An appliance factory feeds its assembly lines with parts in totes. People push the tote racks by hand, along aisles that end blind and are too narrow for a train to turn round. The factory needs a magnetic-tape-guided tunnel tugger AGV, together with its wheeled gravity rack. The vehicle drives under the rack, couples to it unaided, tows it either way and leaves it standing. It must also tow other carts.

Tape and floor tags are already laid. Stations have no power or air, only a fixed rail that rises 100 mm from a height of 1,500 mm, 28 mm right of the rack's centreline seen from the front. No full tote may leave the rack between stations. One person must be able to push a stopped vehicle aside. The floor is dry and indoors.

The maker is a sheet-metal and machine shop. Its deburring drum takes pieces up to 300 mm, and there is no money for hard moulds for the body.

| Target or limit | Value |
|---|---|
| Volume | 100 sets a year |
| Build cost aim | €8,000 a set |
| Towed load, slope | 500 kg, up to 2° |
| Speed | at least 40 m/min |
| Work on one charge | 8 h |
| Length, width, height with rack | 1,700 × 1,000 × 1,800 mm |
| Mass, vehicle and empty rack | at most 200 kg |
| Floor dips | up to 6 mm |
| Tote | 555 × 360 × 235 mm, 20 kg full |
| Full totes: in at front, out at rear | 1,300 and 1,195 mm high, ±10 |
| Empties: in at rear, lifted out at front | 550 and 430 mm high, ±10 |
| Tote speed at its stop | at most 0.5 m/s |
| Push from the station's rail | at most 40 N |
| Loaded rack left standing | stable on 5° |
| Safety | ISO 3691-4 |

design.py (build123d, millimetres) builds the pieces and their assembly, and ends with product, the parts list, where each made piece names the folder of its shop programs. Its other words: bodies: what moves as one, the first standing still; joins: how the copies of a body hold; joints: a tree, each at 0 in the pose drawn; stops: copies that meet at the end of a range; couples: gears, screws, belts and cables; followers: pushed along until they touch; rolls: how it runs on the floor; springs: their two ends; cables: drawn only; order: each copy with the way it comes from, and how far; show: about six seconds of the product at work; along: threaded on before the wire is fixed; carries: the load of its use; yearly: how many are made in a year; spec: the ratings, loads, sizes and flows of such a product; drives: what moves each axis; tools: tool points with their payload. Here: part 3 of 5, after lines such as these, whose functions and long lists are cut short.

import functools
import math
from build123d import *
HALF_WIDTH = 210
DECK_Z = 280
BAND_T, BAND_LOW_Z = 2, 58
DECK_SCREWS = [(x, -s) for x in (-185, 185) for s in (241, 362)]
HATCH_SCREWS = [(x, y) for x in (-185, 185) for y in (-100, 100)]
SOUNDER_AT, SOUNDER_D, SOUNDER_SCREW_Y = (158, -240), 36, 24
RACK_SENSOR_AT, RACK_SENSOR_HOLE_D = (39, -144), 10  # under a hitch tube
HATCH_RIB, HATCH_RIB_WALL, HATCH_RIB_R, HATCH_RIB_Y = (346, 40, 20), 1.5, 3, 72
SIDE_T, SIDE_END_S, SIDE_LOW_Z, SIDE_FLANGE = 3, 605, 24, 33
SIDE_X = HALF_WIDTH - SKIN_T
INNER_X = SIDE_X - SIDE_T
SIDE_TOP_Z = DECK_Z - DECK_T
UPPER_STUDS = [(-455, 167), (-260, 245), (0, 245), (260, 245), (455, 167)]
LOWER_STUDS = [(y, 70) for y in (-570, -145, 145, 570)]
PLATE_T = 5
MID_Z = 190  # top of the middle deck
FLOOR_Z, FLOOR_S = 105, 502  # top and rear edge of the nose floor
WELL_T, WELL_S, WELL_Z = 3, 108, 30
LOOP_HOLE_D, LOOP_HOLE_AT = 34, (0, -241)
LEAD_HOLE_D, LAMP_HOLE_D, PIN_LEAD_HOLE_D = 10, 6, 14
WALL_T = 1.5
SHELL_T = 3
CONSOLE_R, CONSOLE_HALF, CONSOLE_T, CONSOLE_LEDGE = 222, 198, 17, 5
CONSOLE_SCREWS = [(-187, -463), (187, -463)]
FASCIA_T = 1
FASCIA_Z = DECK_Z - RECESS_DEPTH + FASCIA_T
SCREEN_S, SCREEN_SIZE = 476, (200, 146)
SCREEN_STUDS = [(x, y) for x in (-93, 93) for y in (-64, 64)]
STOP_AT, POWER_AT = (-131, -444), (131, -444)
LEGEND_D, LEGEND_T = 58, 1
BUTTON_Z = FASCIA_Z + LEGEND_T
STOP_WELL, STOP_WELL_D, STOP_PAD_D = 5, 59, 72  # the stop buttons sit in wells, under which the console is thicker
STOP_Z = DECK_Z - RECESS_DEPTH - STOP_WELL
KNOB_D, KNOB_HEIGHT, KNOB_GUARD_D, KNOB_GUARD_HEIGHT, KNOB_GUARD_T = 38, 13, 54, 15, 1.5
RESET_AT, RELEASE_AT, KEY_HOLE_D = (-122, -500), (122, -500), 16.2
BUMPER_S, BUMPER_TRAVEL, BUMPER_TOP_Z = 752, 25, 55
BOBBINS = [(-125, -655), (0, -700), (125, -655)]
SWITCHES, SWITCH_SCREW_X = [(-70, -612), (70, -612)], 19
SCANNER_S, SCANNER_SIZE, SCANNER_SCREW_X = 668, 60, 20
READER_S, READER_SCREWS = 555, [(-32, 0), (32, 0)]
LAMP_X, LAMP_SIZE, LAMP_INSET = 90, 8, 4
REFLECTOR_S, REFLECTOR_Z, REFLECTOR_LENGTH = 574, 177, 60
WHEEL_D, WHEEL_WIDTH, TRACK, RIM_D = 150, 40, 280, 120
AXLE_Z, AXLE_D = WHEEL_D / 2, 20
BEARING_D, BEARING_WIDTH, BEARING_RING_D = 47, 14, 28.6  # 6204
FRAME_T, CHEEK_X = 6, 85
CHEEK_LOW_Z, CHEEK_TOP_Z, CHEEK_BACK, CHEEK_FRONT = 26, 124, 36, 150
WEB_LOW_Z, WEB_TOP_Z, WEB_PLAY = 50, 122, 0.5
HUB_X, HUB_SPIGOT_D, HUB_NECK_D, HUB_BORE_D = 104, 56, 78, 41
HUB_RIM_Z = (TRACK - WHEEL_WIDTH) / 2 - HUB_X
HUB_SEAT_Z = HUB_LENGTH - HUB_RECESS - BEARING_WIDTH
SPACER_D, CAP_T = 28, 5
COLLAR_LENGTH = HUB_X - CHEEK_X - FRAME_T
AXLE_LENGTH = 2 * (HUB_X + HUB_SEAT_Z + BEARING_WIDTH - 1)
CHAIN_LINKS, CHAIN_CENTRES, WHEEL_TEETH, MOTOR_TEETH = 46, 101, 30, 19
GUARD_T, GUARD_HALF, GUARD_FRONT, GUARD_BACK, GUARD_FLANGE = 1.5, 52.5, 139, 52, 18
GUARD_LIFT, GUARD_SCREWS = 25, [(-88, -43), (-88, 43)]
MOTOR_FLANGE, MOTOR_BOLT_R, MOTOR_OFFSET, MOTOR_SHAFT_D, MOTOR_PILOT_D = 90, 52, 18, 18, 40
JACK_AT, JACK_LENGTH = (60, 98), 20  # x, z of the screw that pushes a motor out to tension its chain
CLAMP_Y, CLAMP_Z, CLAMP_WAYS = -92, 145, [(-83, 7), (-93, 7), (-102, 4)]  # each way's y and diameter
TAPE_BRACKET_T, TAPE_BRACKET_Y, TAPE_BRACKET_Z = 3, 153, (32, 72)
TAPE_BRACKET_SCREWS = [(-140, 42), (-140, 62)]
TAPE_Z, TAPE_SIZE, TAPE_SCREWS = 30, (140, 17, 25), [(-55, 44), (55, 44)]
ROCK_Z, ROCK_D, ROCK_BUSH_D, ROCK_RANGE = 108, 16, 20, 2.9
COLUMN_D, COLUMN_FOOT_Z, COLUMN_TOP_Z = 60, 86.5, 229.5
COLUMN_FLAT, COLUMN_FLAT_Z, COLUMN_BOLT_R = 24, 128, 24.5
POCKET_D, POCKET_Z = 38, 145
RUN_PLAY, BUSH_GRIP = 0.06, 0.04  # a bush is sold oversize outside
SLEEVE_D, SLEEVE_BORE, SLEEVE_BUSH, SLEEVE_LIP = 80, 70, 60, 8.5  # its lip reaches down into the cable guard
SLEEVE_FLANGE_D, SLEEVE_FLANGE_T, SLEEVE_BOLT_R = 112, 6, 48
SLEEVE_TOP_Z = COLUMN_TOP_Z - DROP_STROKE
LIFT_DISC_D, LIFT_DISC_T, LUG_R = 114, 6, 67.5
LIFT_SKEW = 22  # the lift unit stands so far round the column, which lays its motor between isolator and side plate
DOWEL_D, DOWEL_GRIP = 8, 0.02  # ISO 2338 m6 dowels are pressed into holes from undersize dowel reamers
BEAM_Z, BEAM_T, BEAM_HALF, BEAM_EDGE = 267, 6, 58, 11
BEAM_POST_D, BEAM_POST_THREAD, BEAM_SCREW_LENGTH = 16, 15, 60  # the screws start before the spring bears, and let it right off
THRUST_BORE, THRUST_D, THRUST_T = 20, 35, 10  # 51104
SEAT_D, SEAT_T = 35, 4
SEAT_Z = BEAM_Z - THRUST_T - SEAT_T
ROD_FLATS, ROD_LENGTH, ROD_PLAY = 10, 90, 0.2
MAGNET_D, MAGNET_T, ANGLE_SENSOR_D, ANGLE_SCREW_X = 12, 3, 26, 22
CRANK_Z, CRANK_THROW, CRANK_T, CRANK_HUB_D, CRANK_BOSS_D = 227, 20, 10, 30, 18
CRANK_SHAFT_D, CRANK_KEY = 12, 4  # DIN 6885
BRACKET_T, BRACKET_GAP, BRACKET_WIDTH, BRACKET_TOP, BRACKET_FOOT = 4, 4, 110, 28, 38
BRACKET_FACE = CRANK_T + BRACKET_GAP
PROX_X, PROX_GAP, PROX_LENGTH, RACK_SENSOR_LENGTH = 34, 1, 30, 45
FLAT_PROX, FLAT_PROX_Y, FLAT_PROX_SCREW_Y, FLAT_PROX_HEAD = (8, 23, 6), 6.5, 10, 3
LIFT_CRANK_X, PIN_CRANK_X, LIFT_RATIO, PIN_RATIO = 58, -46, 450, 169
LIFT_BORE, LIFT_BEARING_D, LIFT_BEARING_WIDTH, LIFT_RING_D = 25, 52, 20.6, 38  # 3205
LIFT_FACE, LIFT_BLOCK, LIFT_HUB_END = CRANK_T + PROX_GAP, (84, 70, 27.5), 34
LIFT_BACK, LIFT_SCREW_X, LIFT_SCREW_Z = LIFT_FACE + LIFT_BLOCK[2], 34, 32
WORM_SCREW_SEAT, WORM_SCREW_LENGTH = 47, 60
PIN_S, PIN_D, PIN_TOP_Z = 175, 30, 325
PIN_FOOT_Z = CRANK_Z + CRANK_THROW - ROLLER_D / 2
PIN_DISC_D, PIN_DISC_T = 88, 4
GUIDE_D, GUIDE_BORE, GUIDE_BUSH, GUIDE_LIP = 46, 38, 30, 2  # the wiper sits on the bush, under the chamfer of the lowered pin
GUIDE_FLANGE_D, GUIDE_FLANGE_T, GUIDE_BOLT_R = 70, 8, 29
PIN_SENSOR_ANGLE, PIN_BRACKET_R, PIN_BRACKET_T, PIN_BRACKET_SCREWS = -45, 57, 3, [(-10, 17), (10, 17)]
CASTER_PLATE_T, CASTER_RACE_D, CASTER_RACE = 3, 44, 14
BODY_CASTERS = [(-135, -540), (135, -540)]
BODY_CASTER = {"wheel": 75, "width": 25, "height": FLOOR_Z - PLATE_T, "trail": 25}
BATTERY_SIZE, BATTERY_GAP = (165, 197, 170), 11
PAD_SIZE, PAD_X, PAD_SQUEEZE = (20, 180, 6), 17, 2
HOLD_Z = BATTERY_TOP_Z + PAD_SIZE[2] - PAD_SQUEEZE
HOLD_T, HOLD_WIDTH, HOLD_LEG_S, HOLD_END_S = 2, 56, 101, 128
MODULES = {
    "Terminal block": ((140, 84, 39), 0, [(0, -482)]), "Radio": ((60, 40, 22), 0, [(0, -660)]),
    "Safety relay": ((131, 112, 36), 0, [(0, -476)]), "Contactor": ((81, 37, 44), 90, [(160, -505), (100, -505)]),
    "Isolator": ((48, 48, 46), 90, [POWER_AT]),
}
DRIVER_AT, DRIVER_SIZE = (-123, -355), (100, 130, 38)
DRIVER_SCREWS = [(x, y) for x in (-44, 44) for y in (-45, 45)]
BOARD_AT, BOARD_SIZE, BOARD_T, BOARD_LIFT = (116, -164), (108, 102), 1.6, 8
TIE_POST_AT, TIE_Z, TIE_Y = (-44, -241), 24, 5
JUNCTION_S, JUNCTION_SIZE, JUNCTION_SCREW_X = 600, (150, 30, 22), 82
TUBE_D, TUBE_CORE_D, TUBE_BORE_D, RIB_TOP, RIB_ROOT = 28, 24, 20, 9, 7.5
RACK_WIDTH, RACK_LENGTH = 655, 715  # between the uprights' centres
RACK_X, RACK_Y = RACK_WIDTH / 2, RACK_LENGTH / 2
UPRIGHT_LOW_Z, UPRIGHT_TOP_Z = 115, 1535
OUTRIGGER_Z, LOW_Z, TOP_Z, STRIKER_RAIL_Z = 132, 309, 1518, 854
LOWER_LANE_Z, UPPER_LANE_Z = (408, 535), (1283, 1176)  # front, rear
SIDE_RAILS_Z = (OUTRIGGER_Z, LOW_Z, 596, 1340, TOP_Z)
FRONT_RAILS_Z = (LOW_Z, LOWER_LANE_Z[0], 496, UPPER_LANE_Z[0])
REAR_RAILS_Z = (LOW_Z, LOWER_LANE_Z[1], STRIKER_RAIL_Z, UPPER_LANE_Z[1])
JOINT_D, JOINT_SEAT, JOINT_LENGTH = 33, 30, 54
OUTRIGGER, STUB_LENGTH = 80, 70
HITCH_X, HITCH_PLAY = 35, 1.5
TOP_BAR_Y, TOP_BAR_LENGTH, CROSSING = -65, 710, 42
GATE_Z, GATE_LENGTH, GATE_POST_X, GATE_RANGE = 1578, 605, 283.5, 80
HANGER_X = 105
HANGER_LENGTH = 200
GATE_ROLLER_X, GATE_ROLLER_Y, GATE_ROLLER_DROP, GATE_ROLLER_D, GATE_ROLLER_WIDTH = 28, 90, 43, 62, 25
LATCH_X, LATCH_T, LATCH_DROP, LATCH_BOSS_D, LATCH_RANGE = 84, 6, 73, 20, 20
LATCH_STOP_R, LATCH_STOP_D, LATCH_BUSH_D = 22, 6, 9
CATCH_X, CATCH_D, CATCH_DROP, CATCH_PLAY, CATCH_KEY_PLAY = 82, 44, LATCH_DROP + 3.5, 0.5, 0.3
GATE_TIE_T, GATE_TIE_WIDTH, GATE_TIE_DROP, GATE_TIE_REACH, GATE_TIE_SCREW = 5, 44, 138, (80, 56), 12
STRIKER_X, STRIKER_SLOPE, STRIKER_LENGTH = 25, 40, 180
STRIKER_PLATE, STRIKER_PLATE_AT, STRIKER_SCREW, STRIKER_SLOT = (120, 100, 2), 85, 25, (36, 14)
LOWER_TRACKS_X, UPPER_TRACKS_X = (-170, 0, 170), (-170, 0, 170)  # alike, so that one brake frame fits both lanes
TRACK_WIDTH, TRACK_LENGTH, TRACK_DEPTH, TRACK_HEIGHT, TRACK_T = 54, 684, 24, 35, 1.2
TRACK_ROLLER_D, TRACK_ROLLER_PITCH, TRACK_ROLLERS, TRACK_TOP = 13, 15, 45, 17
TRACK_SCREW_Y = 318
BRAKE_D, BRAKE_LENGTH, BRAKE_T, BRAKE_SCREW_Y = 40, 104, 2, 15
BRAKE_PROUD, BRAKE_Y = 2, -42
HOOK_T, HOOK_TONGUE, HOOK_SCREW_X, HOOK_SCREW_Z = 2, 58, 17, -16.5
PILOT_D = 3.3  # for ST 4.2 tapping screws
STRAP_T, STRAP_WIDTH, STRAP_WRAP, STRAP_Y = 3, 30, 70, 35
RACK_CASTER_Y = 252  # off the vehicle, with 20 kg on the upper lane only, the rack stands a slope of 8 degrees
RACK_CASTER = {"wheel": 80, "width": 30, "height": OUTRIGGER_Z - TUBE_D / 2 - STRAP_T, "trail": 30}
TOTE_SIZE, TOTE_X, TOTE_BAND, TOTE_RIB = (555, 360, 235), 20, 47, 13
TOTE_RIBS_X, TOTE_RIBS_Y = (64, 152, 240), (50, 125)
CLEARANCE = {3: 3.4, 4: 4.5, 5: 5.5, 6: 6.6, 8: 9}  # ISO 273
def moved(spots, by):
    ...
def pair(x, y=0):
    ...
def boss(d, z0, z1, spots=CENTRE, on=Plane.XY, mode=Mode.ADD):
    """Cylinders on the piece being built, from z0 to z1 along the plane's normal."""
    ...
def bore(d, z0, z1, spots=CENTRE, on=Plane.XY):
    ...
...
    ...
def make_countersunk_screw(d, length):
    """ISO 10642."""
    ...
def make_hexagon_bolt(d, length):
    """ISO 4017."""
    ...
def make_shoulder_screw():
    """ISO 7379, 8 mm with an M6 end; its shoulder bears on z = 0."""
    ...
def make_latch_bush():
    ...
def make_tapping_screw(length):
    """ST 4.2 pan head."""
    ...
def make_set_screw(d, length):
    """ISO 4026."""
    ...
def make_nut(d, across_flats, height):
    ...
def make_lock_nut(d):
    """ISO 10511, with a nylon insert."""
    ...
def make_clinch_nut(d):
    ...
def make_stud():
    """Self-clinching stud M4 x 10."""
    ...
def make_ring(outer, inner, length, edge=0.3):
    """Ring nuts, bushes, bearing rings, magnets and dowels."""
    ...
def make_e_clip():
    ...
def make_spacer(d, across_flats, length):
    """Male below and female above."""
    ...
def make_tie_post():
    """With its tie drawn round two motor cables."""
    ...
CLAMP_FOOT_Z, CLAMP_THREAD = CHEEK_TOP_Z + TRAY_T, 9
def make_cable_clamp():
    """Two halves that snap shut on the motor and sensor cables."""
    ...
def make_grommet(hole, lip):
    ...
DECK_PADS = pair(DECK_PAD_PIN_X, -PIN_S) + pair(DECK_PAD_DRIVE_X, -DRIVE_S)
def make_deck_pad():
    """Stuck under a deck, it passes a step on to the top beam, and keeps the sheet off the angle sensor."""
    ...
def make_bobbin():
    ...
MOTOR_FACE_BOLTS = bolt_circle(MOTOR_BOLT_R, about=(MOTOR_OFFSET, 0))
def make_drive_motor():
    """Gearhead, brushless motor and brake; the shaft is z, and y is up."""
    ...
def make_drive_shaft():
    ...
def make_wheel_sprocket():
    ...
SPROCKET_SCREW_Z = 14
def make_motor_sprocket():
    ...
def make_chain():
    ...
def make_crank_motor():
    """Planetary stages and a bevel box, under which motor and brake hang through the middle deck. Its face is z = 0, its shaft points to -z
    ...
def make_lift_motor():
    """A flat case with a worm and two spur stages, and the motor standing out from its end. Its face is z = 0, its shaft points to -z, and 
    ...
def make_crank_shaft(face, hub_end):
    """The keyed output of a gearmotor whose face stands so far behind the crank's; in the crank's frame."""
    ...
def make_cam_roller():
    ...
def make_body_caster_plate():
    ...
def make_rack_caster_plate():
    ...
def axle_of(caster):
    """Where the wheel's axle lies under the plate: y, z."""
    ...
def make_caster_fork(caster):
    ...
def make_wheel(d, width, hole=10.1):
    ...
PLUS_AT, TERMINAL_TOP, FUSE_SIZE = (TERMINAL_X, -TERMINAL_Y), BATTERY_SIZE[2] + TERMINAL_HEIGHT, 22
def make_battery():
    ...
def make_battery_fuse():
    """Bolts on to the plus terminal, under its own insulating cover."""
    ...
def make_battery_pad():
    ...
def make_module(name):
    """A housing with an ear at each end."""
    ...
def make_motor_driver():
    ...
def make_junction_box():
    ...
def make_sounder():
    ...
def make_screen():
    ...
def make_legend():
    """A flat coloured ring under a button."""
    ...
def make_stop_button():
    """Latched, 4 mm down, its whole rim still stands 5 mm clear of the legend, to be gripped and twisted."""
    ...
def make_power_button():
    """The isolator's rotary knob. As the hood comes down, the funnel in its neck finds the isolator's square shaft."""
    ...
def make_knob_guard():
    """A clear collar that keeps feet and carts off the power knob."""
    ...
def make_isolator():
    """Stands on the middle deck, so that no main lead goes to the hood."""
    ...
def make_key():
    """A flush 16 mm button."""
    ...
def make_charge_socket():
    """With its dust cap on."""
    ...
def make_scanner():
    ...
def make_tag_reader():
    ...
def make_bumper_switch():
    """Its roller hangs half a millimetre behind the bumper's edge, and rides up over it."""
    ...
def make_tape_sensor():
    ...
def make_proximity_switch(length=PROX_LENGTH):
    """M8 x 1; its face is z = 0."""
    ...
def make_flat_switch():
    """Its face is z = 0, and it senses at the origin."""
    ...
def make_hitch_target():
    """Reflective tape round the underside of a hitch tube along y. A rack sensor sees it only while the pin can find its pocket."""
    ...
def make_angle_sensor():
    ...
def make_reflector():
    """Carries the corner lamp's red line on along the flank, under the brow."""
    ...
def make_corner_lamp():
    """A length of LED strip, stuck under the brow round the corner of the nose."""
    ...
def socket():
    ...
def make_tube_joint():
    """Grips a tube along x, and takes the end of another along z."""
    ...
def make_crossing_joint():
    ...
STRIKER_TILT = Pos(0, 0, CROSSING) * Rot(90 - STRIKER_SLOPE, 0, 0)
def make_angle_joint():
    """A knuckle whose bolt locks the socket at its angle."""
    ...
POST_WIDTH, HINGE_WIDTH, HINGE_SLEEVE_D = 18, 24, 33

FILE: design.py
def make_gate_post():
    """Clamps the gate bar, on z, above the socket of a tube joint."""
    rise, end = GATE_Z - TOP_Z, GATE_LENGTH / 2 - GATE_POST_X
    with BuildPart() as post:
        boss(JOINT_D, -end, end)
        boss(38, -POST_WIDTH / 2, POST_WIDTH / 2, [(0, 0), (0, -rise)])
        block(22, rise, -POST_WIDTH / 2, POST_WIDTH / 2, [(0, -rise / 2)])
        extrude(tube_outline(), end, both=True, mode=Mode.SUBTRACT)
        bore(JOINT_D - 1, -end, end, [(0, -rise)])
    return post.part


def make_gate_hinge():
    """A tube joint whose ring turns freely on a sleeve along x."""
    with BuildPart() as hinge:
        boss(40, -HINGE_WIDTH / 2, HINGE_WIDTH / 2, on=Plane.YZ)
        block(20, 20, 0, JOINT_SEAT - 7)
        add(socket())
        bore(HINGE_SLEEVE_D + 0.15, -HINGE_WIDTH, HINGE_WIDTH, on=Plane.YZ)
    return hinge.part


def make_gate_hinge_sleeve():
    """Clamped on the bar's ribs."""
    w = HINGE_WIDTH / 2 + 0.2
    half = [(HINGE_SLEEVE_D / 2, w), (19, w), (19, w + 3), (0, w + 3)]
    with BuildPart() as sleeve:
        revolve(section(half + [(x, -z) for x, z in reversed(half)]), Axis.Z)
        extrude(tube_outline(), HINGE_WIDTH, both=True, mode=Mode.SUBTRACT)
    return sleeve.part


ROLLER_STUD = 18


def make_gate_roller_bracket():
    """The roller's stand-off stud; its shoulder bears on z = 0."""
    near, far = (GATE_ROLLER_X - LATCH_X + side * (GATE_ROLLER_WIDTH / 2 + 1) for side in (1, -1))
    with BuildPart() as stud:
        boss(8, 0, ROLLER_STUD)
        boss(16, near, 0)
        boss(10, far, near)
        hexagon(13, far - 4.5, far)
    return stud.part


def make_tube_cap():
    r = TUBE_BORE_D / 2
    plug = [(0, 0), (r - 2, 0), (r - 2, -10), (r - 0.5, -10), (r + 0.25, -8), (r + 0.25, -3), (r - 0.2, -3), (r - 0.2, 0)]
    return round_piece([*plug, (TUBE_D / 2 + 0.5, 0), (TUBE_D / 2 + 0.5, 2), (TUBE_D / 2 - 1, 3), (0, 3)])


def make_track_channel():
    """z = 0 is the plane through both cross tubes."""
    w, low, high, t = TRACK_WIDTH / 2, -TRACK_DEPTH, TRACK_HEIGHT - TRACK_DEPTH, TRACK_T
    half = [(w, low), (w, high), (w - 4, high), (w - 4, high - t), (w - t, high - t), (w - t, low + t)]
    with BuildPart() as channel:
        extrude(section(half + [(-x, z) for x, z in reversed(half)]), TRACK_LENGTH / 2, both=True)
        bore(PILOT_D, low, low + t, [(0, at + side * y) for at, y in ((0, TRACK_SCREW_Y), (BRAKE_Y, BRAKE_SCREW_Y)) for side in (-1, 1)])
    return channel.part


def make_track_rollers():
    """The row of rollers with its two carrier strips."""
    w, z, lip = TRACK_WIDTH / 2 - TRACK_T, TRACK_TOP - TRACK_ROLLER_D / 2, TRACK_HEIGHT - TRACK_DEPTH - TRACK_T
    spots = [((k - (TRACK_ROLLERS - 1) / 2) * TRACK_ROLLER_PITCH, z) for k in range(TRACK_ROLLERS)]
    with BuildPart() as rollers:
        boss(TRACK_ROLLER_D, 5 - w, w - 5, spots, Plane.YZ)
        block(2, TRACK_LENGTH - 4, lip - 7, z + 3, pair(w - 4))
        block(3, TRACK_LENGTH - 4, lip - 7, lip, pair(w - 1.5))
    return rollers.part


BRAKE_X, BRAKE_Z = UPPER_TRACKS_X[2] / 2, TRACK_TOP + BRAKE_PROUD - BRAKE_D / 2
BRAKE_SCREWS = pair(BRAKE_X, -BRAKE_SCREW_Y) + pair(BRAKE_X, BRAKE_SCREW_Y)


def make_brake_frame():
    """Hangs under two tracks, and holds the brake roller's axle between them."""
    with BuildPart() as frame:
        block(2 * BRAKE_X + 24, 50, -TRACK_DEPTH - BRAKE_T, -TRACK_DEPTH, radius=4)
        block(BRAKE_T, 24, -TRACK_DEPTH, BRAKE_Z + 10, pair(BRAKE_LENGTH / 2 + 1.5))
        boss(10, -BRAKE_LENGTH / 2 - 1, BRAKE_LENGTH / 2 + 1, [(0, BRAKE_Z)], Plane.YZ)
        bore(CLEARANCE[4], -TRACK_DEPTH - BRAKE_T, -TRACK_DEPTH, BRAKE_SCREWS)
    return frame.part


def make_tote():
    length, width, height = TOTE_SIZE
    rib, band, taper = TOTE_RIB, height - TOTE_BAND, 5
    with BuildPart() as tote:
        for z, inset in ((0, rib + taper), (height, rib)):
            with BuildSketch(Plane.XY.offset(z)):
                RectangleRounded(length - 2 * inset, width - 2 * inset, 14)
        loft()
        block(length, width, height - 4, height, radius=20)
        block(length, width, band - 3, band, radius=20)
        block(length - 4, width - 4, 10, 13, radius=20)
        block(3, width - 3, band, height - 4, [spot for x in TOTE_RIBS_X for spot in pair(x)])
        block(3, width - 14, 13, band - 3, [spot for x in TOTE_RIBS_X for spot in pair(x)])
        block(length - 3, 3, band, height - 4, [(0, side * y) for y in TOTE_RIBS_Y for side in (-1, 1)])
        block(length - 14, 3, 13, band - 3, [(0, side * y) for y in TOTE_RIBS_Y for side in (-1, 1)])
        block(3, 2 * TOTE_RIBS_Y[0], band - 22, band - 3, pair(length / 2 - 1.5))  # grips
        for x in [x for rib_x in TOTE_RIBS_X for x in (-rib_x, rib_x)]:  # gussets under the band
            gusset = [(7 - width / 2, band - 30), (width / 2 - 7, band - 30), (width / 2 - 1.5, band - 3), (1.5 - width / 2, band - 3)]
            extrude(section(gusset, Plane.YZ.offset(x)), 1.5, both=True)
        corner_rib = [(-5, 13), (10, 13), (10, band - 20), (19, band - 3), (19, height - 4), (-5, height - 4)]
        for x, y in [(x, y) for x in (-1, 1) for y in (-1, 1)]:
            corner = Plane((x * (length / 2 - 20), y * (width / 2 - 20), 0), x_dir=(x, y, 0), z_dir=(y, -x, 0))
            extrude(section(corner_rib, corner), 1.5, both=True)
        for z, inset in ((3, rib + taper + 2.5), (height, rib + 2.5)):
            with BuildSketch(Plane.XY.offset(z)):
                RectangleRounded(length - 2 * inset, width - 2 * inset, 11.5)
        loft(mode=Mode.SUBTRACT)
    return tote.part


# ================================================================== places
X, Y, Z = Vector(1, 0, 0), Vector(0, 1, 0), Vector(0, 0, 1)
HALF_TURN, FLIP = Rot(0, 0, 180), Rot(180, 0, 0)
ENDS = [Location(), HALF_TURN]  # front and rear; also the right and left flank


def each(frames, *places):
    return [frame * place for frame in frames for place in places]


def level(spots, z, turn=Location()):
    return [Pos(x, y, z) * turn for x, y in spots]


def across(x, y=0, z=0):
    """A frame whose z points along +x, with y up."""
    return Plane.YZ.offset(x).location * Pos(y, z)


def facing_front(s, x=0, z=0):
    """A frame whose z points along -y, with y up."""
    return Plane.XZ.offset(s).location * Pos(x, z)


UNITS = each(ENDS, Pos(*DRIVE_AT))
CHEEKS = each(UNITS, *ENDS)
WHEELS = each(CHEEKS, across(HUB_X, 0, AXLE_Z))
MOTORS = each(CHEEKS, across(CHEEK_X, -CHAIN_CENTRES, AXLE_Z))
MOTOR_SPROCKETS = each(WHEELS, Pos(-CHAIN_CENTRES, 0))
ROCK_SHAFTS = each(UNITS, Pos(0, -WEB_Y - FRAME_T, ROCK_Z) * Rot(-90, 0, 0))
PINS = each(ENDS, Pos(*PIN_AT))
LIFT_UNITS, PIN_UNITS = each(UNITS, Rot(0, 0, LIFT_SKEW) * across(LIFT_CRANK_X, 0, CRANK_Z)), each(ENDS, HALF_TURN * across(-PIN_CRANK_X, PIN_S, CRANK_Z))
LIFT_CRANKS = each(LIFT_UNITS, HALF_TURN)
CRANK_UNITS, CRANKS = LIFT_UNITS + PIN_UNITS, LIFT_CRANKS + PIN_UNITS  # wheels down, pins up
WORM_FACES, GEAR_FACES = each(LIFT_UNITS, Pos(0, 0, LIFT_BACK)), each(PIN_UNITS, Pos(0, 0, BRACKET_FACE + BRACKET_T))
LIFT_SENSORS, CRANK_SENSORS = (each(units, *level(pair(PROX_X), CRANK_T + PROX_GAP)) for units in (LIFT_UNITS, PIN_UNITS))
PIN_BRACKETS = each(PINS, Rot(0, 0, PIN_SENSOR_ANGLE - 90) * Pos(0, PIN_BRACKET_R, MID_Z))
PIN_SENSORS = each(PINS, Rot(0, 0, PIN_SENSOR_ANGLE) * across(PIN_DISC_D / 2 + PROX_GAP, 0, MID_Z + PIN_SENSOR_Z))

RACK_SENSORS = each(ENDS, Pos(*RACK_SENSOR_AT, DECK_Z - 1) * FLIP)
JACKS = each(CHEEKS, facing_front(WEB_Y, *JACK_AT) * FLIP)
BODY_CASTER_PLACES = each(ENDS, *level(BODY_CASTERS, BODY_CASTER["height"]))
BODY_FORKS = [Pos(place.position) for place in BODY_CASTER_PLACES]
RACK_FORKS = level([(x, y) for x in (-RACK_X - OUTRIGGER / 2, RACK_X + OUTRIGGER / 2) for y in (-RACK_CASTER_Y, RACK_CASTER_Y)], RACK_CASTER["height"])
STRAPS = each(RACK_FORKS, *level([(0, -STRAP_Y), (0, STRAP_Y)], TUBE_D / 2 + STRAP_T))
BATTERIES = each(ENDS, Pos((BATTERY_SIZE[0] + BATTERY_GAP) / 2, 0, WELL_Z))
CHARGE_SOCKET = HALF_TURN * Pos(0, 0, FLOOR_Z) * CHARGE_FACE.location
GUARDS = each(WHEELS, Pos(0, 0, GUARD_LIFT - COLLAR_LENGTH))
MODULE_END = {"Terminal block": ENDS[0], "Radio": ENDS[0], "Isolator": ENDS[0], "Safety relay": ENDS[1], "Contactor": ENDS[1]}
MODULE_PLACES = {name: each([MODULE_END[name]], *level(places, MID_Z, Rot(0, 0, way))) for name, (_, way, places) in MODULES.items()}
LEGENDS = each(ENDS, Pos(*STOP_AT, -STOP_WELL)) + [Pos(*POWER_AT)]


def on_rib(point, way, host):
    """A frame on a tube that runs along host, with z out through the rib that faces way."""
    return Plane(Vector(point), x_dir=host, z_dir=way).location


CORNERS = [(-RACK_X, -RACK_Y), (RACK_X, -RACK_Y), (-RACK_X, RACK_Y), (RACK_X, RACK_Y)]
# A rail is a tube with a joint on each end: its first host's axis, its way, the way of its hosts, and the two hosts.
CROSS_RAILS = [((-RACK_X, -RACK_Y, z), X, Z, "Upright-1", "Upright-2") for z in FRONT_RAILS_Z]
CROSS_RAILS += [((-RACK_X, RACK_Y, z), X, Z, "Upright-3", "Upright-4") for z in REAR_RAILS_Z]
SIDE_RAILS = [((x, -RACK_Y, z), Y, Z, f"Upright-{k}", f"Upright-{k + 2}") for z in SIDE_RAILS_Z for k, x in ((1, -RACK_X), (2, RACK_X))]
SIDE_RAILS += [((x, -RACK_Y, OUTRIGGER_Z), Y, X, f"Stub tube-{k}", f"Stub tube-{k + 2}") for k, x in ((1, -RACK_X - OUTRIGGER), (2, RACK_X + OUTRIGGER))]
SIDE_RAILS += [((x, -RACK_Y, LOW_Z), Y, X, "Cross tube-1", "Cross tube-5") for x in (-HITCH_X, HITCH_X)]
STUBS = [on_rib((x, y, OUTRIGGER_Z), X * (x / RACK_X), Z) for x, y in CORNERS]
HANGERS = [on_rib((x, RACK_Y, GATE_Z), -Z, X) for x in (-HANGER_X, HANGER_X)]
HITCH_STOP = (PIN_D + JOINT_D) / 2 + HITCH_PLAY

# Every tube joint: its place, the tube whose rib it grips, and the tube in its socket.
FITTINGS = [
    (on_rib(Vector(start) + way * span * far, way * (1 - 2 * far), host), hosts[far], f"{name}-{k + 1}")
    for name, rails, span in (("Cross tube", CROSS_RAILS, RACK_WIDTH), ("Side tube", SIDE_RAILS, RACK_LENGTH))
    for k, (start, way, host, *hosts) in enumerate(rails)
    for far in (0, 1)
]
FITTINGS += [(place, f"Upright-{k + 1}", f"Stub tube-{k + 1}") for k, place in enumerate(STUBS)]
FITTINGS += [
    (on_rib((side * HITCH_X, pin + side * HITCH_STOP, LOW_Z), -side * X, Y), host, f"stops of {host[-2:]}")
    for side, host in ((-1, "Side tube-13"), (1, "Side tube-14"))
    for pin in (-PIN_S, PIN_S)
]
FITTINGS += [(on_rib((x, y, TOP_Z), X * (-x / RACK_X), Z), f"Upright-{k + 3}", "gate") for k, (x, y) in enumerate(CORNERS[2:])]

SEATED = Pos(0, 0, JOINT_SEAT)
TOP_BAR = across(-TOP_BAR_LENGTH / 2, TOP_BAR_Y, TOP_Z + CROSSING)
GATE_BAR = across(-GATE_LENGTH / 2, RACK_Y, GATE_Z)
GATE_POSTS, GATE_HINGES = ([across(side * x, RACK_Y, GATE_Z) for side in (-1, 1)] for x in (GATE_POST_X, HANGER_X))
GATE_TIE = facing_front(-RACK_Y - TUBE_D / 2, 0, GATE_Z - GATE_TIE_DROP) * FLIP
CATCH, LATCH = across(CATCH_X, RACK_Y, GATE_Z), across(LATCH_X, RACK_Y, GATE_Z - LATCH_DROP)
LATCH_BUSHES = each([across(HANGER_X, RACK_Y, GATE_Z - LATCH_DROP)], Pos(0, 0, TUBE_D / 2), FLIP * Pos(0, 0, TUBE_D / 2))
GATE_ROLLER = across(GATE_ROLLER_X, RACK_Y + GATE_ROLLER_Y, GATE_Z - GATE_ROLLER_DROP)
STRIKER_JOINT = on_rib((STRIKER_X, RACK_Y, STRIKER_RAIL_Z), Z, X)
STRIKER = STRIKER_JOINT * STRIKER_TILT * SEATED * HALF_TURN
STRIKER_FACE = STRIKER * facing_front(TUBE_D / 2, 0, STRIKER_PLATE_AT)
CAPS = [  # place, and the tube that it closes
    *[(Pos(x, y, UPRIGHT_TOP_Z), f"Upright-{k + 1}") for k, (x, y) in enumerate(CORNERS)],
    *[(stub * SEATED * Pos(0, 0, STUB_LENGTH), f"Stub tube-{k + 1}") for k, stub in enumerate(STUBS)],
    *[(hanger * SEATED * Pos(0, 0, HANGER_LENGTH), closed) for hanger, closed in zip(HANGERS, ("Hanger-1", "Latch hanger-1"))],
    *[(TOP_BAR * end, "Top bar-1") for end in (FLIP, Pos(0, 0, TOP_BAR_LENGTH))],
    *[(GATE_BAR * end, "Gate bar-1") for end in (FLIP, Pos(0, 0, GATE_LENGTH))],
    *[(Pos(x, y, UPRIGHT_LOW_Z) * FLIP, f"Upright-{k + 1}") for k, (x, y) in enumerate(CORNERS)],  # over the sawn lower ends
]


def lane(front_z, rear_z):
    """The plane through a lane's two cross tubes, and half their distance."""
    return Pos(0, 0, (front_z + rear_z) / 2) * Rot(math.degrees(math.atan2(rear_z - front_z, RACK_LENGTH)), 0, 0), math.hypot(RACK_LENGTH, rear_z - front_z) / 2


LANES = [(*lane(*LOWER_LANE_Z), LOWER_TRACKS_X), (*lane(*UPPER_LANE_Z), UPPER_TRACKS_X)]
TRACKS = [plane * Pos(x, 0) for plane, _, xs in LANES for x in xs]
HOOKS = [plane * Pos(x, 0) * end * Pos(0, -half) for plane, half, xs in LANES for x in xs for end in ENDS]
BRAKE = LANES[1][0] * Pos(BRAKE_X, BRAKE_Y)
LOW_BRAKE = LANES[0][0] * Pos(BRAKE_X, BRAKE_Y)  # an empty stays on it right up to the front bar
UPPER_FALL = math.atan2(UPPER_LANE_Z[0] - UPPER_LANE_Z[1], RACK_LENGTH)
TOTE_Y = (RACK_Y - TUBE_D / 2 - (TRACK_TOP + TOTE_SIZE[2]) * math.sin(UPPER_FALL)) / math.cos(UPPER_FALL) - TOTE_SIZE[1] / 2  # its rim against the gate


def copies(piece, places):
    return [place * piece for place in places]


def screws(d, length, places):
    return copies(make_button_screw(d, length), places)


if __name__ == "__main__":
    UNDER_MID, UNDER_FLOOR, UNDER_CONSOLE = MID_Z - PLATE_T, FLOOR_Z - PLATE_T, DECK_Z - CONSOLE_T
    STUDS = UPPER_STUDS + LOWER_STUDS
    BEARINGS = each(WHEELS, Location(), Pos(0, 0, HUB_SEAT_Z))
    WHEEL_FACE = HUB_SEAT_Z + BEARING_WIDTH
    assembly = Compound(children=[
        Location((0, 0, WELL_Z)) * make_battery_well(),  # Battery well-1
        *copies(make_battery_stop(), level([(k * (BATTERY_SIZE[0] + BATTERY_GAP), 0) for k in (-1, 0, 1)], WELL_Z)),  # Battery stop
        *copies(make_side_plate(), each(ENDS, Pos(SIDE_X, 0))),  # Side plate
        *copies(make_clinch_nut(5), each(ENDS, *level(moved(SIDE_NUTS, (SIDE_X, 0)), SIDE_TOP_Z - SIDE_T, FLIP))),  # Deck nut
        *copies(make_middle_deck(), each(ENDS, Pos(0, 0, UNDER_MID))),  # Middle deck
        *copies(make_nose_floor(), each(ENDS, Pos(0, 0, UNDER_FLOOR))),  # Nose floor
        *copies(make_clinch_nut(6), each(ENDS, *level(CASTER_SPOTS, FLOOR_Z))),  # Caster nut
        Location((0, 0, FLOOR_Z)) * make_front_slot_wall(),  # Front slot wall-1
        Location((0, 0, FLOOR_Z), (0, 0, 180)) * make_rear_slot_wall(),  # Rear slot wall-1
        CHARGE_SOCKET * make_charge_socket(),  # Charge socket-1
        CHARGE_SOCKET * Pos(0, 0, -WALL_T) * FLIP * make_nut(22, 27, 5),  # Socket nut-1
        *copies(make_nose_band(), each(ENDS, Pos(0, 0, BAND_LOW_Z))),  # Nose band
        *copies(make_upper_skin(), each(ENDS, across(SIDE_X))),  # Upper skin
        *copies(make_lower_skin(), each(ENDS, across(SIDE_X))),  # Lower skin
        *copies(make_rub_strip(), each(ENDS, across(HALF_WIDTH))),  # Rub strip
        *copies(make_reflector(), each(ENDS, *[across(SIDE_X, y, z) for y, z in pair(REFLECTOR_S, REFLECTOR_Z)])),  # Reflector
        *copies(make_stud(), each(ENDS, *[across(HALF_WIDTH, y, z) * FLIP for y, z in STUDS])),  # Skin stud
        *copies(make_lock_nut(4), each(ENDS, *[across(INNER_X, y, z) * FLIP for y, z in STUDS])),  # Skin nut
        *copies(make_deck(), each(ENDS, Pos(0, 0, SIDE_TOP_Z))),  # Deck
        *copies(make_deck_pad(), each(ENDS, *level(DECK_PADS, GUIDE_Z))),  # Deck pad
        *screws(5, 8, each(ENDS, *level(DECK_SCREWS, DECK_Z))),  # Deck screw
        Location((0, 0, SIDE_TOP_Z)) * make_battery_hatch(),  # Battery hatch-1
        *copies(make_hatch_rib(), each(ENDS, Pos(0, -HATCH_RIB_Y, SIDE_TOP_Z - HATCH_RIB[2] / 2))),  # Hatch rib
        *screws(5, 8, level(HATCH_SCREWS, DECK_Z)),  # Hatch screw
        # the noses
        *copies(make_hood(), ENDS),  # Hood
        *copies(make_console(), each(ENDS, Pos(0, 0, DECK_Z))),  # Console
        Location((0, 0, FASCIA_Z - FASCIA_T)) * make_front_fascia(),  # Front fascia-1
        Location((0, 0, FASCIA_Z - FASCIA_T), (0, 0, 180)) * make_rear_fascia(),  # Rear fascia-1
        *copies(make_console_post(), each(ENDS, *level(CONSOLE_SCREWS, MID_Z))),  # Console post
        *screws(5, 16, each(ENDS, *level(CONSOLE_SCREWS, UNDER_MID, FLIP))),  # Console post screw
        *copies(make_countersunk_screw(5, 30), each(ENDS, *level(CONSOLE_SCREWS, DECK_Z))),  # Console screw
        Location((0, -SCREEN_S, FASCIA_Z)) * make_screen(),  # Touch screen-1
        *copies(make_lock_nut(4), level(moved(SCREEN_STUDS, (0, -SCREEN_S)), UNDER_CONSOLE, FLIP)),  # Screen nut
        *copies(make_legend(), each(ENDS, Pos(*STOP_AT, STOP_Z))),  # Stop legend
        *copies(make_stop_button(), each(ENDS, Pos(*STOP_AT, STOP_Z + LEGEND_T))),  # Stop button
        Location((*POWER_AT, FASCIA_Z)) * make_legend(),  # Power legend-1
        Location((*POWER_AT, BUTTON_Z)) * make_knob_guard(),  # Knob guard-1
        Location((*POWER_AT, BUTTON_Z + KNOB_GUARD_T)) * make_power_button(),  # Power button-1
        *copies(make_nut(22, 27, 5), each(LEGENDS, Pos(0, 0, UNDER_CONSOLE) * FLIP)),  # Button nut
        Location((*RESET_AT, FASCIA_Z)) * make_key(),  # Reset button-1
        Location((*RELEASE_AT, FASCIA_Z)) * make_key(),  # Release button-1
        *copies(make_nut(16, 19, 4), level([RESET_AT, RELEASE_AT], UNDER_CONSOLE, FLIP)),  # Key nut
        *copies(make_scanner(), each(ENDS, Pos(0, -SCANNER_S, FLOOR_Z))),  # Scanner
        *screws(5, 12, each(ENDS, *level(pair(SCANNER_SCREW_X, -SCANNER_S), UNDER_FLOOR, FLIP))),  # Scanner screw
        *copies(make_corner_lamp(), each(each(ENDS, Pos(0, 0, UNDER_MID - LAMP_SIZE / 2)), Location(), Rot(0, 180, 0))),  # Corner lamp
        *copies(make_bumper(), ENDS),  # Bumper
        *copies(make_bobbin(), each(ENDS, *level(BOBBINS, BUMPER_TOP_Z))),  # Bobbin
        *screws(6, 12, each(ENDS, *level(BOBBINS, BUMPER_TOP_Z - SHELL_T, FLIP))),  # Bumper screw
        *copies(make_bumper_switch(), each(ENDS, *level(SWITCHES, UNDER_FLOOR))),  # Bumper switch
        *screws(4, 8, each(ENDS, *level(SWITCH_SPOTS, UNDER_FLOOR - 3, FLIP))),  # Switch screw
        *copies(make_tag_reader(), each(ENDS, Pos(0, -READER_S, UNDER_FLOOR))),  # Tag reader
        *screws(4, 10, each(ENDS, *level(moved(READER_SCREWS, (0, -READER_S)), UNDER_FLOOR - 5, FLIP))),  # Reader screw
        *copies(make_body_caster_plate(), BODY_CASTER_PLACES),  # Body caster plate
        *copies(make_caster_fork(BODY_CASTER), BODY_FORKS),  # Body caster fork
        *copies(make_wheel(BODY_CASTER["wheel"], BODY_CASTER["width"]), each(BODY_FORKS, across(0, *axle_of(BODY_CASTER)))),  # Body caster wheel
        *screws(6, 12, each(ENDS, *level(CASTER_SPOTS, UNDER_FLOOR - CASTER_PLATE_T, FLIP))),  # Caster screw
        # the drive units
        *copies(make_drive_cheek(), each(CHEEKS, across(CHEEK_X))),  # Drive cheek
        *copies(make_drive_web(), each(CHEEKS, facing_front(WEB_Y))),  # Drive web
        *copies(make_cable_tray(), each(UNITS, Pos(0, 0, CHEEK_TOP_Z))),  # Cable tray
        *copies(make_cable_guard(), each(UNITS, Pos(0, 0, WEB_TOP_Z))),  # Cable guard
        *copies(make_cable_clamp(), each(UNITS, Pos(0, CLAMP_Y, CLAMP_FOOT_Z))),  # Cable clamp
        *screws(4, 8, each(UNITS, Pos(0, CLAMP_Y, CHEEK_TOP_Z) * FLIP)),  # Clamp screw
        *copies(make_axle(), each(UNITS, across(-AXLE_LENGTH / 2, 0, AXLE_Z))),  # Axle
        *copies(make_axle_collar(), each(WHEELS, Pos(0, 0, -COLLAR_LENGTH))),  # Axle collar
        *copies(make_wheel_hub(), WHEELS),  # Wheel hub
        *copies(make_tread(), each(WHEELS, Pos(0, 0, HUB_RIM_Z + WHEEL_WIDTH / 2))),  # Tread
        *copies(make_ring(BEARING_RING_D, AXLE_D, BEARING_WIDTH), BEARINGS),  # Bearing inner ring
        *copies(make_ring(BEARING_D, BEARING_RING_D + 0.2, BEARING_WIDTH), BEARINGS),  # Bearing outer ring
        *copies(make_bearing_spacer(), each(WHEELS, Pos(0, 0, BEARING_WIDTH))),  # Bearing spacer
        *copies(make_axle_cap(), each(WHEELS, Pos(0, 0, WHEEL_FACE))),  # Axle cap
        *screws(8, 20, each(WHEELS, Pos(0, 0, WHEEL_FACE + CAP_T))),  # Axle screw
        *copies(make_wheel_sprocket(), WHEELS),  # Wheel sprocket
        *screws(5, 16, each(WHEELS, *level(SPROCKET_BOLTS, 0, FLIP))),  # Sprocket screw
        *copies(make_drive_motor(), MOTORS),  # Drive motor
        *copies(make_drive_shaft(), MOTORS),  # Drive shaft
        *copies(make_hexagon_bolt(8, 20), each(MOTORS, *level(MOTOR_FACE_BOLTS, FRAME_T))),  # Motor screw
        *copies(make_hexagon_bolt(6, JACK_LENGTH), each(JACKS, Pos(0, 0, WEB_Y + MOTOR_Y + MOTOR_FLANGE / 2 + JACK_LENGTH))),  # Tension screw
        *copies(make_nut(6, 10, 3), JACKS),  # Tension nut
        *copies(make_motor_sprocket(), MOTOR_SPROCKETS),  # Motor sprocket
        *copies(make_set_screw(6, 10), each(MOTOR_SPROCKETS, facing_front(MOTOR_SHAFT_D / 2 + 10, 0, SPROCKET_SCREW_Z))),  # Sprocket set screw
        *copies(make_chain(), WHEELS),  # Chain
        *copies(make_spacer(4, 7, GUARD_LIFT), each(GUARDS, *level(GUARD_SCREWS, -GUARD_LIFT))),  # Guard spacer
        *copies(make_chain_guard(), GUARDS),  # Chain guard
        *screws(4, 8, each(GUARDS, *level(GUARD_SCREWS, GUARD_T))),  # Guard screw
        *copies(make_tape_sensor_bracket(), CHEEKS),  # Tape sensor bracket
        *screws(5, 16, each(CHEEKS, *[across(CHEEK_X + FRAME_T, y, z) for y, z in TAPE_BRACKET_SCREWS])),  # Tape bracket screw
        *copies(make_lock_nut(5), each(CHEEKS, *[across(CHEEK_X - TAPE_BRACKET_T, y, z) * FLIP for y, z in TAPE_BRACKET_SCREWS])),  # Tape bracket nut
        *copies(make_tape_sensor(), each(CHEEKS, Pos(0, -TAPE_BRACKET_Y, TAPE_Z))),  # Tape sensor
        *screws(4, 10, each(CHEEKS, *[facing_front(TAPE_BRACKET_Y + TAPE_BRACKET_T, x, z) for x, z in TAPE_SCREWS])),  # Tape sensor screw
        *copies(make_rock_shaft(), ROCK_SHAFTS),  # Rock shaft
        *copies(make_e_clip(), each(ROCK_SHAFTS, Pos(0, 0, ROCK_GRIP) * HALF_TURN)),  # Rock clip
        # swivel, suspension and lift
        *copies(make_column(), each(UNITS, Pos(0, 0, COLUMN_FOOT_Z))),  # Column
        *copies(make_ring(ROCK_BUSH_D + BUSH_GRIP, ROCK_D, 20), each(CHEEKS, facing_front(COLUMN_FLAT - 20, 0, ROCK_Z))),  # Rock bush
        *copies(make_sleeve(), each(UNITS, Pos(0, 0, MID_Z))),  # Sleeve
        *copies(make_ring(SLEEVE_BORE + BUSH_GRIP, COLUMN_D, SLEEVE_BUSH, 1), each(UNITS, Pos(0, 0, SLEEVE_TOP_Z - SLEEVE_BUSH))),  # Column bush
        *screws(5, 12, each(ENDS, *level(SLEEVE_SPOTS, MID_Z + SLEEVE_FLANGE_T))),  # Sleeve screw
        *copies(make_lift_disc(), each(UNITS, Pos(0, 0, COLUMN_TOP_Z))),  # Lift disc
        *screws(5, 16, each(UNITS, *level(COLUMN_BOLTS, COLUMN_TOP_Z + LIFT_DISC_T))),  # Lift disc screw
        *copies(make_drive_spring(), each(UNITS, Pos(0, 0, POCKET_Z))),  # Drive spring
        *copies(make_spring_seat(), each(UNITS, Pos(0, 0, SEAT_Z))),  # Spring seat
        *copies(make_spacer(6, ROD_FLATS, ROD_LENGTH), each(UNITS, Pos(0, 0, POCKET_Z))),  # Swivel rod
        *copies(make_ring(MAGNET_D, 0, MAGNET_T), each(UNITS, Pos(0, 0, SEAT_Z + SEAT_PILOT[1] - MAGNET_T))),  # Angle magnet
        *copies(make_ring(THRUST_D, THRUST_BORE, THRUST_T), each(UNITS, Pos(0, 0, SEAT_Z + SEAT_T))),  # Thrust bearing
        *copies(make_beam_post(), each(ENDS, *level(BEAM_POSTS, MID_Z))),  # Beam post
        *screws(8, 16, each(ENDS, *level(BEAM_POSTS, UNDER_MID, FLIP))),  # Beam post screw
        *copies(make_top_beam(), each(ENDS, Pos(0, 0, BEAM_Z))),  # Top beam
        *copies(make_hexagon_bolt(6, BEAM_SCREW_LENGTH), each(ENDS, *level(BEAM_POSTS, GUIDE_Z))),  # Beam screw
        *copies(make_angle_sensor(), each(UNITS, Pos(0, 0, GUIDE_Z))),  # Angle sensor
        *screws(3, 6, each(ENDS, *level(ANGLE_SPOTS, GUIDE_Z + 2))),  # Angle sensor screw
        # the crank units
        *copies(make_lift_bracket(), LIFT_UNITS),  # Lift bracket
        *copies(make_cap_screw(6, LIFT_BLOCK[1] + PLATE_T), each(ENDS, *level(LIFT_SPOTS, MID_Z + LIFT_BLOCK[1]))),  # Lift bracket screw
        *copies(make_ring(LIFT_RING_D, LIFT_BORE, LIFT_BEARING_WIDTH), each(LIFT_UNITS, Pos(0, 0, LIFT_FACE))),  # Lift bearing inner ring
        *copies(make_ring(LIFT_BEARING_D, LIFT_RING_D + 0.2, LIFT_BEARING_WIDTH), each(LIFT_UNITS, Pos(0, 0, LIFT_FACE))),  # Lift bearing outer ring
        *copies(make_lift_motor(), WORM_FACES),  # Lift motor
        *copies(make_cap_screw(5, WORM_SCREW_LENGTH), each(WORM_FACES, *level(WORM_BOLTS, WORM_SCREW_SEAT))),  # Lift motor screw
        *copies(make_crank_shaft(LIFT_BACK, LIFT_HUB_END), LIFT_CRANKS),  # Lift shaft
        *copies(make_lift_crank(), LIFT_CRANKS),  # Lift crank
        *copies(make_flat_switch(), LIFT_SENSORS),  # Lift sensor
        *copies(make_cap_screw(3, 8), each(LIFT_SENSORS, Pos(0, FLAT_PROX_SCREW_Y, FLAT_PROX_HEAD) * FLIP)),  # Lift sensor screw
        *copies(make_crank_bracket(), each(PIN_UNITS, Pos(0, 0, BRACKET_FACE))),  # Crank bracket
        *screws(5, 10, each(ENDS, *level(BRACKET_SPOTS, MID_Z + BRACKET_T))),  # Crank bracket screw
        *copies(make_crank_motor(), GEAR_FACES),  # Crank motor
        *copies(make_crank_shaft(BRACKET_FACE + BRACKET_T, CRANK_T + 2), PIN_UNITS),  # Crank shaft
        *copies(make_crank(), PIN_UNITS),  # Crank
        *screws(5, 12, each(GEAR_FACES, *level(GEAR_BOLTS, -BRACKET_T, FLIP))),  # Crank motor screw
        *copies(make_set_screw(5, 8), each(CRANKS, HALF_TURN * across(CRANK_SHAFT_D / 2 + 8, 0, CRANK_T / 2))),  # Crank set screw
        *copies(make_cam_roller(), each(CRANKS, Pos(0, CRANK_THROW))),  # Cam roller
        *copies(make_proximity_switch(), CRANK_SENSORS),  # Crank sensor

        *copies(make_nut(8, 13, 4), each(GEAR_FACES, *level(pair(PROX_X), 0, Rot(0, 0, 30)))),  # Crank sensor nut
        # the tow pins
        *copies(make_tow_pin(), each(PINS, Pos(0, 0, PIN_FOOT_Z))),  # Tow pin
        *copies(make_pin_disc(), each(PINS, Pos(0, 0, PIN_FOOT_Z - PIN_DISC_T))),  # Pin disc
        *screws(4, 12, each(PINS, *level(PIN_BOLTS, PIN_FOOT_Z - PIN_DISC_T, FLIP))),  # Pin disc screw
        *copies(make_pin_spring(), each(PINS, Pos(0, 0, MID_Z))),  # Pin spring
        *copies(make_ring(DOWEL_D, 0, 50, 0.8), each(PINS, Pos(0, 0, UNDER_MID))),  # Spring guide
        *copies(make_pin_guide(), each(PINS, Pos(0, 0, GUIDE_Z))),  # Pin guide
        *copies(make_ring(GUIDE_BORE + BUSH_GRIP, PIN_D, GUIDE_BUSH, 0.5), each(PINS, Pos(0, 0, PIN_FOOT_Z + GUIDE_LIP))),  # Pin bush
        *copies(make_ring(GUIDE_BORE + BUSH_GRIP, PIN_D, 5, 0.5), each(PINS, Pos(0, 0, PIN_FOOT_Z + GUIDE_LIP + GUIDE_BUSH))),  # Pin wiper
        *screws(5, 16, each(ENDS, *level(GUIDE_SPOTS, GUIDE_Z + GUIDE_FLANGE_T))),  # Pin guide screw
        *copies(make_pin_sensor_bracket(), PIN_BRACKETS),  # Pin sensor bracket
        *screws(4, 8, each(ENDS, *level(PIN_BRACKET_SPOTS, MID_Z + PIN_BRACKET_T))),  # Pin bracket screw
        *copies(make_proximity_switch(), PIN_SENSORS),  # Pin sensor
        *copies(make_nut(8, 13, 4), each(PIN_SENSORS, Pos(0, 0, PIN_BRACKET_R + PIN_BRACKET_T - PIN_DISC_D / 2 - PROX_GAP))),  # Pin sensor nut
        *copies(make_proximity_switch(RACK_SENSOR_LENGTH), RACK_SENSORS),  # Rack sensor
        *copies(make_nut(8, 13, 4), each(ENDS, Pos(*RACK_SENSOR_AT, BEAM_Z) * FLIP)),  # Rack sensor nut
        # the electrics
        *copies(make_battery(), BATTERIES),  # Battery
        *copies(make_battery_fuse(), each(BATTERIES, Pos(*PLUS_AT, TERMINAL_TOP))),  # Battery fuse
        *copies(make_battery_pad(), level(pair(PAD_X), HOLD_Z)),  # Battery pad
        Location((0, 0, MID_Z)) * make_battery_strap(),  # Battery strap-1
        *screws(5, 8, level(HOLD_SPOTS, MID_Z + HOLD_T)),  # Battery strap screw
        *copies(make_module("Terminal block"), MODULE_PLACES["Terminal block"]),  # Terminal block
        *copies(make_isolator(), MODULE_PLACES["Isolator"]),  # Isolator
        *copies(make_module("Radio"), MODULE_PLACES["Radio"]),  # Radio
        *copies(make_module("Safety relay"), MODULE_PLACES["Safety relay"]),  # Safety relay
        *copies(make_module("Contactor"), MODULE_PLACES["Contactor"]),  # Contactor
        *screws(4, 8, [MODULE_END[name] * place for name in MODULES for place in level(MODULE_SPOTS[name], MID_Z + 4)]),  # Module screw
        *copies(make_motor_driver(), each(ENDS, Pos(*DRIVER_AT, MID_Z))),  # Motor driver
        *screws(4, 10, each(ENDS, *level(moved(DRIVER_SCREWS, DRIVER_AT), MID_Z + 4))),  # Driver screw
        *copies(make_spacer(3, 5.5, BOARD_LIFT), each(ENDS, *level(MID_TAPS[3], MID_Z))),  # Board spacer
        *copies(make_control_board(), each(ENDS, Pos(*BOARD_AT, MID_Z + BOARD_LIFT))),  # Control board
        *screws(3, 6, each(ENDS, *level(MID_TAPS[3], MID_Z + BOARD_LIFT + BOARD_T))),  # Board screw
        *copies(make_junction_box(), each(ENDS, Pos(0, -JUNCTION_S, MID_Z))),  # Junction box
        *screws(4, 10, each(ENDS, *level(pair(JUNCTION_SCREW_X, -JUNCTION_S), MID_Z + 4))),  # Junction screw
        *copies(make_sounder(), each(ENDS, Pos(*SOUNDER_AT, MID_Z))),  # Sounder
        *screws(4, 10, each(ENDS, Pos(*SOUNDER_SPOT, MID_Z + 4))),  # Sounder screw
        *copies(make_grommet(LOOP_HOLE_D, 2), each(ENDS, Pos(*LOOP_HOLE_AT, UNDER_MID))),  # Grommet
        *copies(make_grommet(PIN_LEAD_HOLE_D, 1), each(ENDS, Pos(*PIN_LEAD_AT, UNDER_MID))),  # Lead grommet
        *copies(make_tie_post(), each(ENDS, Pos(*TIE_POST_AT, MID_Z))),  # Tie post
        # the rack
        *copies(make_upright(), level(CORNERS, UPRIGHT_LOW_Z)),  # Upright
        *copies(make_cross_tube(), [on_rib(*rail[:3]) * SEATED for rail in CROSS_RAILS]),  # Cross tube
        *copies(make_side_tube(), [on_rib(*rail[:3]) * SEATED for rail in SIDE_RAILS]),  # Side tube
        *copies(make_stub_tube(), each(STUBS, SEATED)),  # Stub tube
        *copies(make_tube_joint(), [place for place, _, _ in FITTINGS]),  # Tube joint
        *copies(make_tube_cap(), [place for place, _ in CAPS]),  # Tube cap
        *copies(make_hitch_target(), each(ENDS, Pos(HITCH_X, RACK_SENSOR_AT[1], LOW_Z))),  # Hitch target
        *copies(make_crossing_joint(), [on_rib((x, TOP_BAR_Y, TOP_Z), Z, Y) for x in (-RACK_X, RACK_X)]),  # Crossing joint
        TOP_BAR * make_top_bar(),  # Top bar-1
        *copies(make_gate_post(), GATE_POSTS),  # Gate post
        GATE_BAR * make_gate_bar(),  # Gate bar-1
        CATCH * make_gate_catch(),  # Gate catch-1
        Location((CATCH_X + LATCH_T / 2, RACK_Y, GATE_Z + CATCH_D / 2)) * make_set_screw(3, 8),  # Catch set screw-1
        *copies(make_gate_hinge(), HANGERS),  # Gate hinge
        *copies(make_gate_hinge_sleeve(), GATE_HINGES),  # Gate hinge sleeve
        HANGERS[0] * SEATED * make_hanger(),  # Hanger-1
        HANGERS[1] * SEATED * make_latch_hanger(),  # Latch hanger-1
        GATE_TIE * make_gate_tie(),  # Gate tie-1
        *copies(make_tapping_screw(13), each([GATE_TIE], *level(pair(HANGER_X, -GATE_TIE_SCREW) + pair(HANGER_X, GATE_TIE_SCREW), GATE_TIE_T))),  # Gate tie screw
        *copies(make_latch_bush(), LATCH_BUSHES),  # Latch bush
        LATCH * Pos(0, -LATCH_STOP_R) * make_ring(LATCH_STOP_D, 0, 35, 0.6),  # Latch stop-1
        LATCH * make_gate_latch(),  # Gate latch-1
        LATCH * Pos(0, 0, LATCH_T) * make_shoulder_screw(),  # Latch screw-1
        LATCH * Pos(*LATCH_ROLLER) * make_gate_roller_bracket(),  # Gate roller bracket-1
        LATCH * Pos(*LATCH_ROLLER, LATCH_T) * make_lock_nut(8),  # Gate roller nut-1
        GATE_ROLLER * make_wheel(GATE_ROLLER_D, GATE_ROLLER_WIDTH),  # Gate roller-1
        STRIKER_JOINT * make_angle_joint(),  # Angle joint-1
        STRIKER * make_striker_tube(),  # Striker tube-1
        STRIKER_FACE * make_striker_plate(),  # Striker plate-1
        *copies(make_tapping_screw(13), each([STRIKER_FACE], *level([(0, -STRIKER_SCREW), (0, STRIKER_SCREW)], STRIKER_PLATE[2]))),  # Striker screw
        *copies(make_track_hook(), HOOKS),  # Track hook
        *copies(make_tapping_screw(38), each(HOOKS, *[facing_front(TUBE_D / 2 + HOOK_T, x, z) for x, z in pair(HOOK_SCREW_X, HOOK_SCREW_Z)])),  # Hook screw
        *copies(make_track_channel(), TRACKS),  # Track channel
        *copies(make_track_rollers(), TRACKS),  # Track rollers
        *copies(make_tapping_screw(9.5), each(TRACKS, *level([(0, -TRACK_SCREW_Y), (0, TRACK_SCREW_Y)], -TRACK_DEPTH - HOOK_T, FLIP))),  # Track screw
        BRAKE * make_brake_frame(),  # Brake frame-1
        BRAKE * across(-BRAKE_LENGTH / 2, 0, BRAKE_Z) * make_ring(BRAKE_D, 10.1, BRAKE_LENGTH, 1),  # Brake roller-1
        LOW_BRAKE * make_brake_frame(),  # Low brake frame-1
        LOW_BRAKE * across(-BRAKE_LENGTH / 2, 0, BRAKE_Z) * make_ring(BRAKE_D, 10.1, BRAKE_LENGTH, 1),  # Low brake roller-1
        *copies(make_tapping_screw(9.5), each([BRAKE, LOW_BRAKE], *level(BRAKE_SCREWS, -TRACK_DEPTH - BRAKE_T, FLIP))),  # Brake screw
        *copies(make_caster_strap(), each(STRAPS, Location(), FLIP)),  # Caster strap
        *copies(make_strap_spacer(), each(STRAPS, Pos(0, 0, -TUBE_D / 2))),  # Strap spacer
        *copies(make_hexagon_bolt(6, 50), each(STRAPS, Pos(0, 0, TUBE_D / 2 + STRAP_T))),  # Strap bolt
        *copies(make_lock_nut(6), each(STRAPS, Pos(0, 0, -TUBE_D / 2 - STRAP_T - CASTER_PLATE_T) * FLIP)),  # Strap nut
        *copies(make_rack_caster_plate(), RACK_FORKS),  # Rack caster plate
        *copies(make_caster_fork(RACK_CASTER), RACK_FORKS),  # Rack caster fork
        *copies(make_wheel(RACK_CASTER["wheel"], RACK_CASTER["width"]), each(RACK_FORKS, across(0, *axle_of(RACK_CASTER)))),  # Rack caster wheel
        LANES[1][0] * Pos(TOTE_X, TOTE_Y, TRACK_TOP) * make_tote(),  # Tote-1
    ])


# ================================================================== the product
CREAM, BLACK, ZINC, TUBE_FINISH = "#dcd6c6 paint", "black paint", "zinc steel", "aluminium"
S235, DC01, FREE_CUTTING, PROFILE = "mild steel S235", "steel DC01", "free-cutting steel 11SMnPb30", "aluminium 6063-T6"

MADE = {
    "Battery well": (S235, BLACK), "Battery stop": (S235, BLACK), "Side plate": (S235, BLACK), "Middle deck": (S235, BLACK), "Nose floor": (S235, BLACK),
    "Front slot wall": (S235, "light grey paint"), "Rear slot wall": (S235, "light grey paint"), "Nose band": (S235, CREAM),
    "Upper skin": (DC01, CREAM), "Lower skin": (DC01, CREAM), "Rub strip": ("stainless steel 304", "#5c6158 steel"),
    "Deck": (DC01, CREAM), "Battery hatch": (DC01, CREAM),
    "Hood": ("ABS", "#dcd6c6 plastic"), "Console": ("ABS", "#dcd6c6 plastic"), "Bumper": ("ABS", "black plastic"),
    "Front fascia": ("ABS", "#1c5a34 plastic"), "Rear fascia": ("ABS", "#1c5a34 plastic"),
    "Console post": (FREE_CUTTING, ZINC), "Beam post": (FREE_CUTTING, ZINC),
    "Drive cheek": (S235, ZINC), "Drive web": (S235, ZINC), "Cable tray": (S235, ZINC), "Chain guard": (DC01, ZINC), "Tape sensor bracket": ("aluminium 5052-H32", "aluminium"),
    "Axle": ("hardened shaft steel", "steel"), "Axle collar": (FREE_CUTTING, ZINC), "Axle cap": (FREE_CUTTING, ZINC), "Bearing spacer": (FREE_CUTTING, ZINC),
    "Wheel hub": ("aluminium 6061-T6", "aluminium"),
    "Tread": ("rubber", "#d98a1e rubber"),
    "Rock shaft": ("steel C45", "blackened steel"), "Column": ("steel C45", "blackened steel"), "Sleeve": (FREE_CUTTING, ZINC),
    "Lift disc": ("steel C45", "blackened steel"), "Spring seat": ("aluminium 6061-T6", "aluminium"), "Top beam": (S235, ZINC),
    "Drive spring": ("spring steel", "blackened steel"), "Pin spring": ("spring steel", "blackened steel"),
    "Lift bracket": ("aluminium 6061-T6", "aluminium"), "Lift crank": ("steel C45", "blackened steel"),
    "Pin sensor bracket": (S235, ZINC), "Crank bracket": (S235, ZINC), "Crank": ("steel C45", "blackened steel"),
    "Tow pin": ("steel C45", "chrome"), "Pin disc": ("steel C45", "blackened steel"), "Pin guide": (FREE_CUTTING, "blackened steel"),
    "Battery strap": (DC01, ZINC), "Control board": ("FR4", "green plastic"),
    "Upright": (PROFILE, TUBE_FINISH), "Cross tube": (PROFILE, TUBE_FINISH), "Side tube": (PROFILE, TUBE_FINISH), "Stub tube": (PROFILE, TUBE_FINISH),
    "Top bar": (PROFILE, TUBE_FINISH), "Gate bar": (PROFILE, TUBE_FINISH), "Hanger": (PROFILE, TUBE_FINISH), "Striker tube": (PROFILE, TUBE_FINISH),
    "Latch hanger": (PROFILE, TUBE_FINISH), "Gate tie": (S235, ZINC), "Gate catch": ("steel C45", "blackened steel"), "Gate latch": ("steel C45", "blackened steel"),
    "Striker plate": (DC01, ZINC), "Track hook": (DC01, "#56687a steel"), "Caster strap": (S235, "#b8993f steel"), "Strap spacer": (FREE_CUTTING, "#b8993f steel"),
    "Hatch rib": (S235, CREAM), "Cable guard": (S235, ZINC),
}
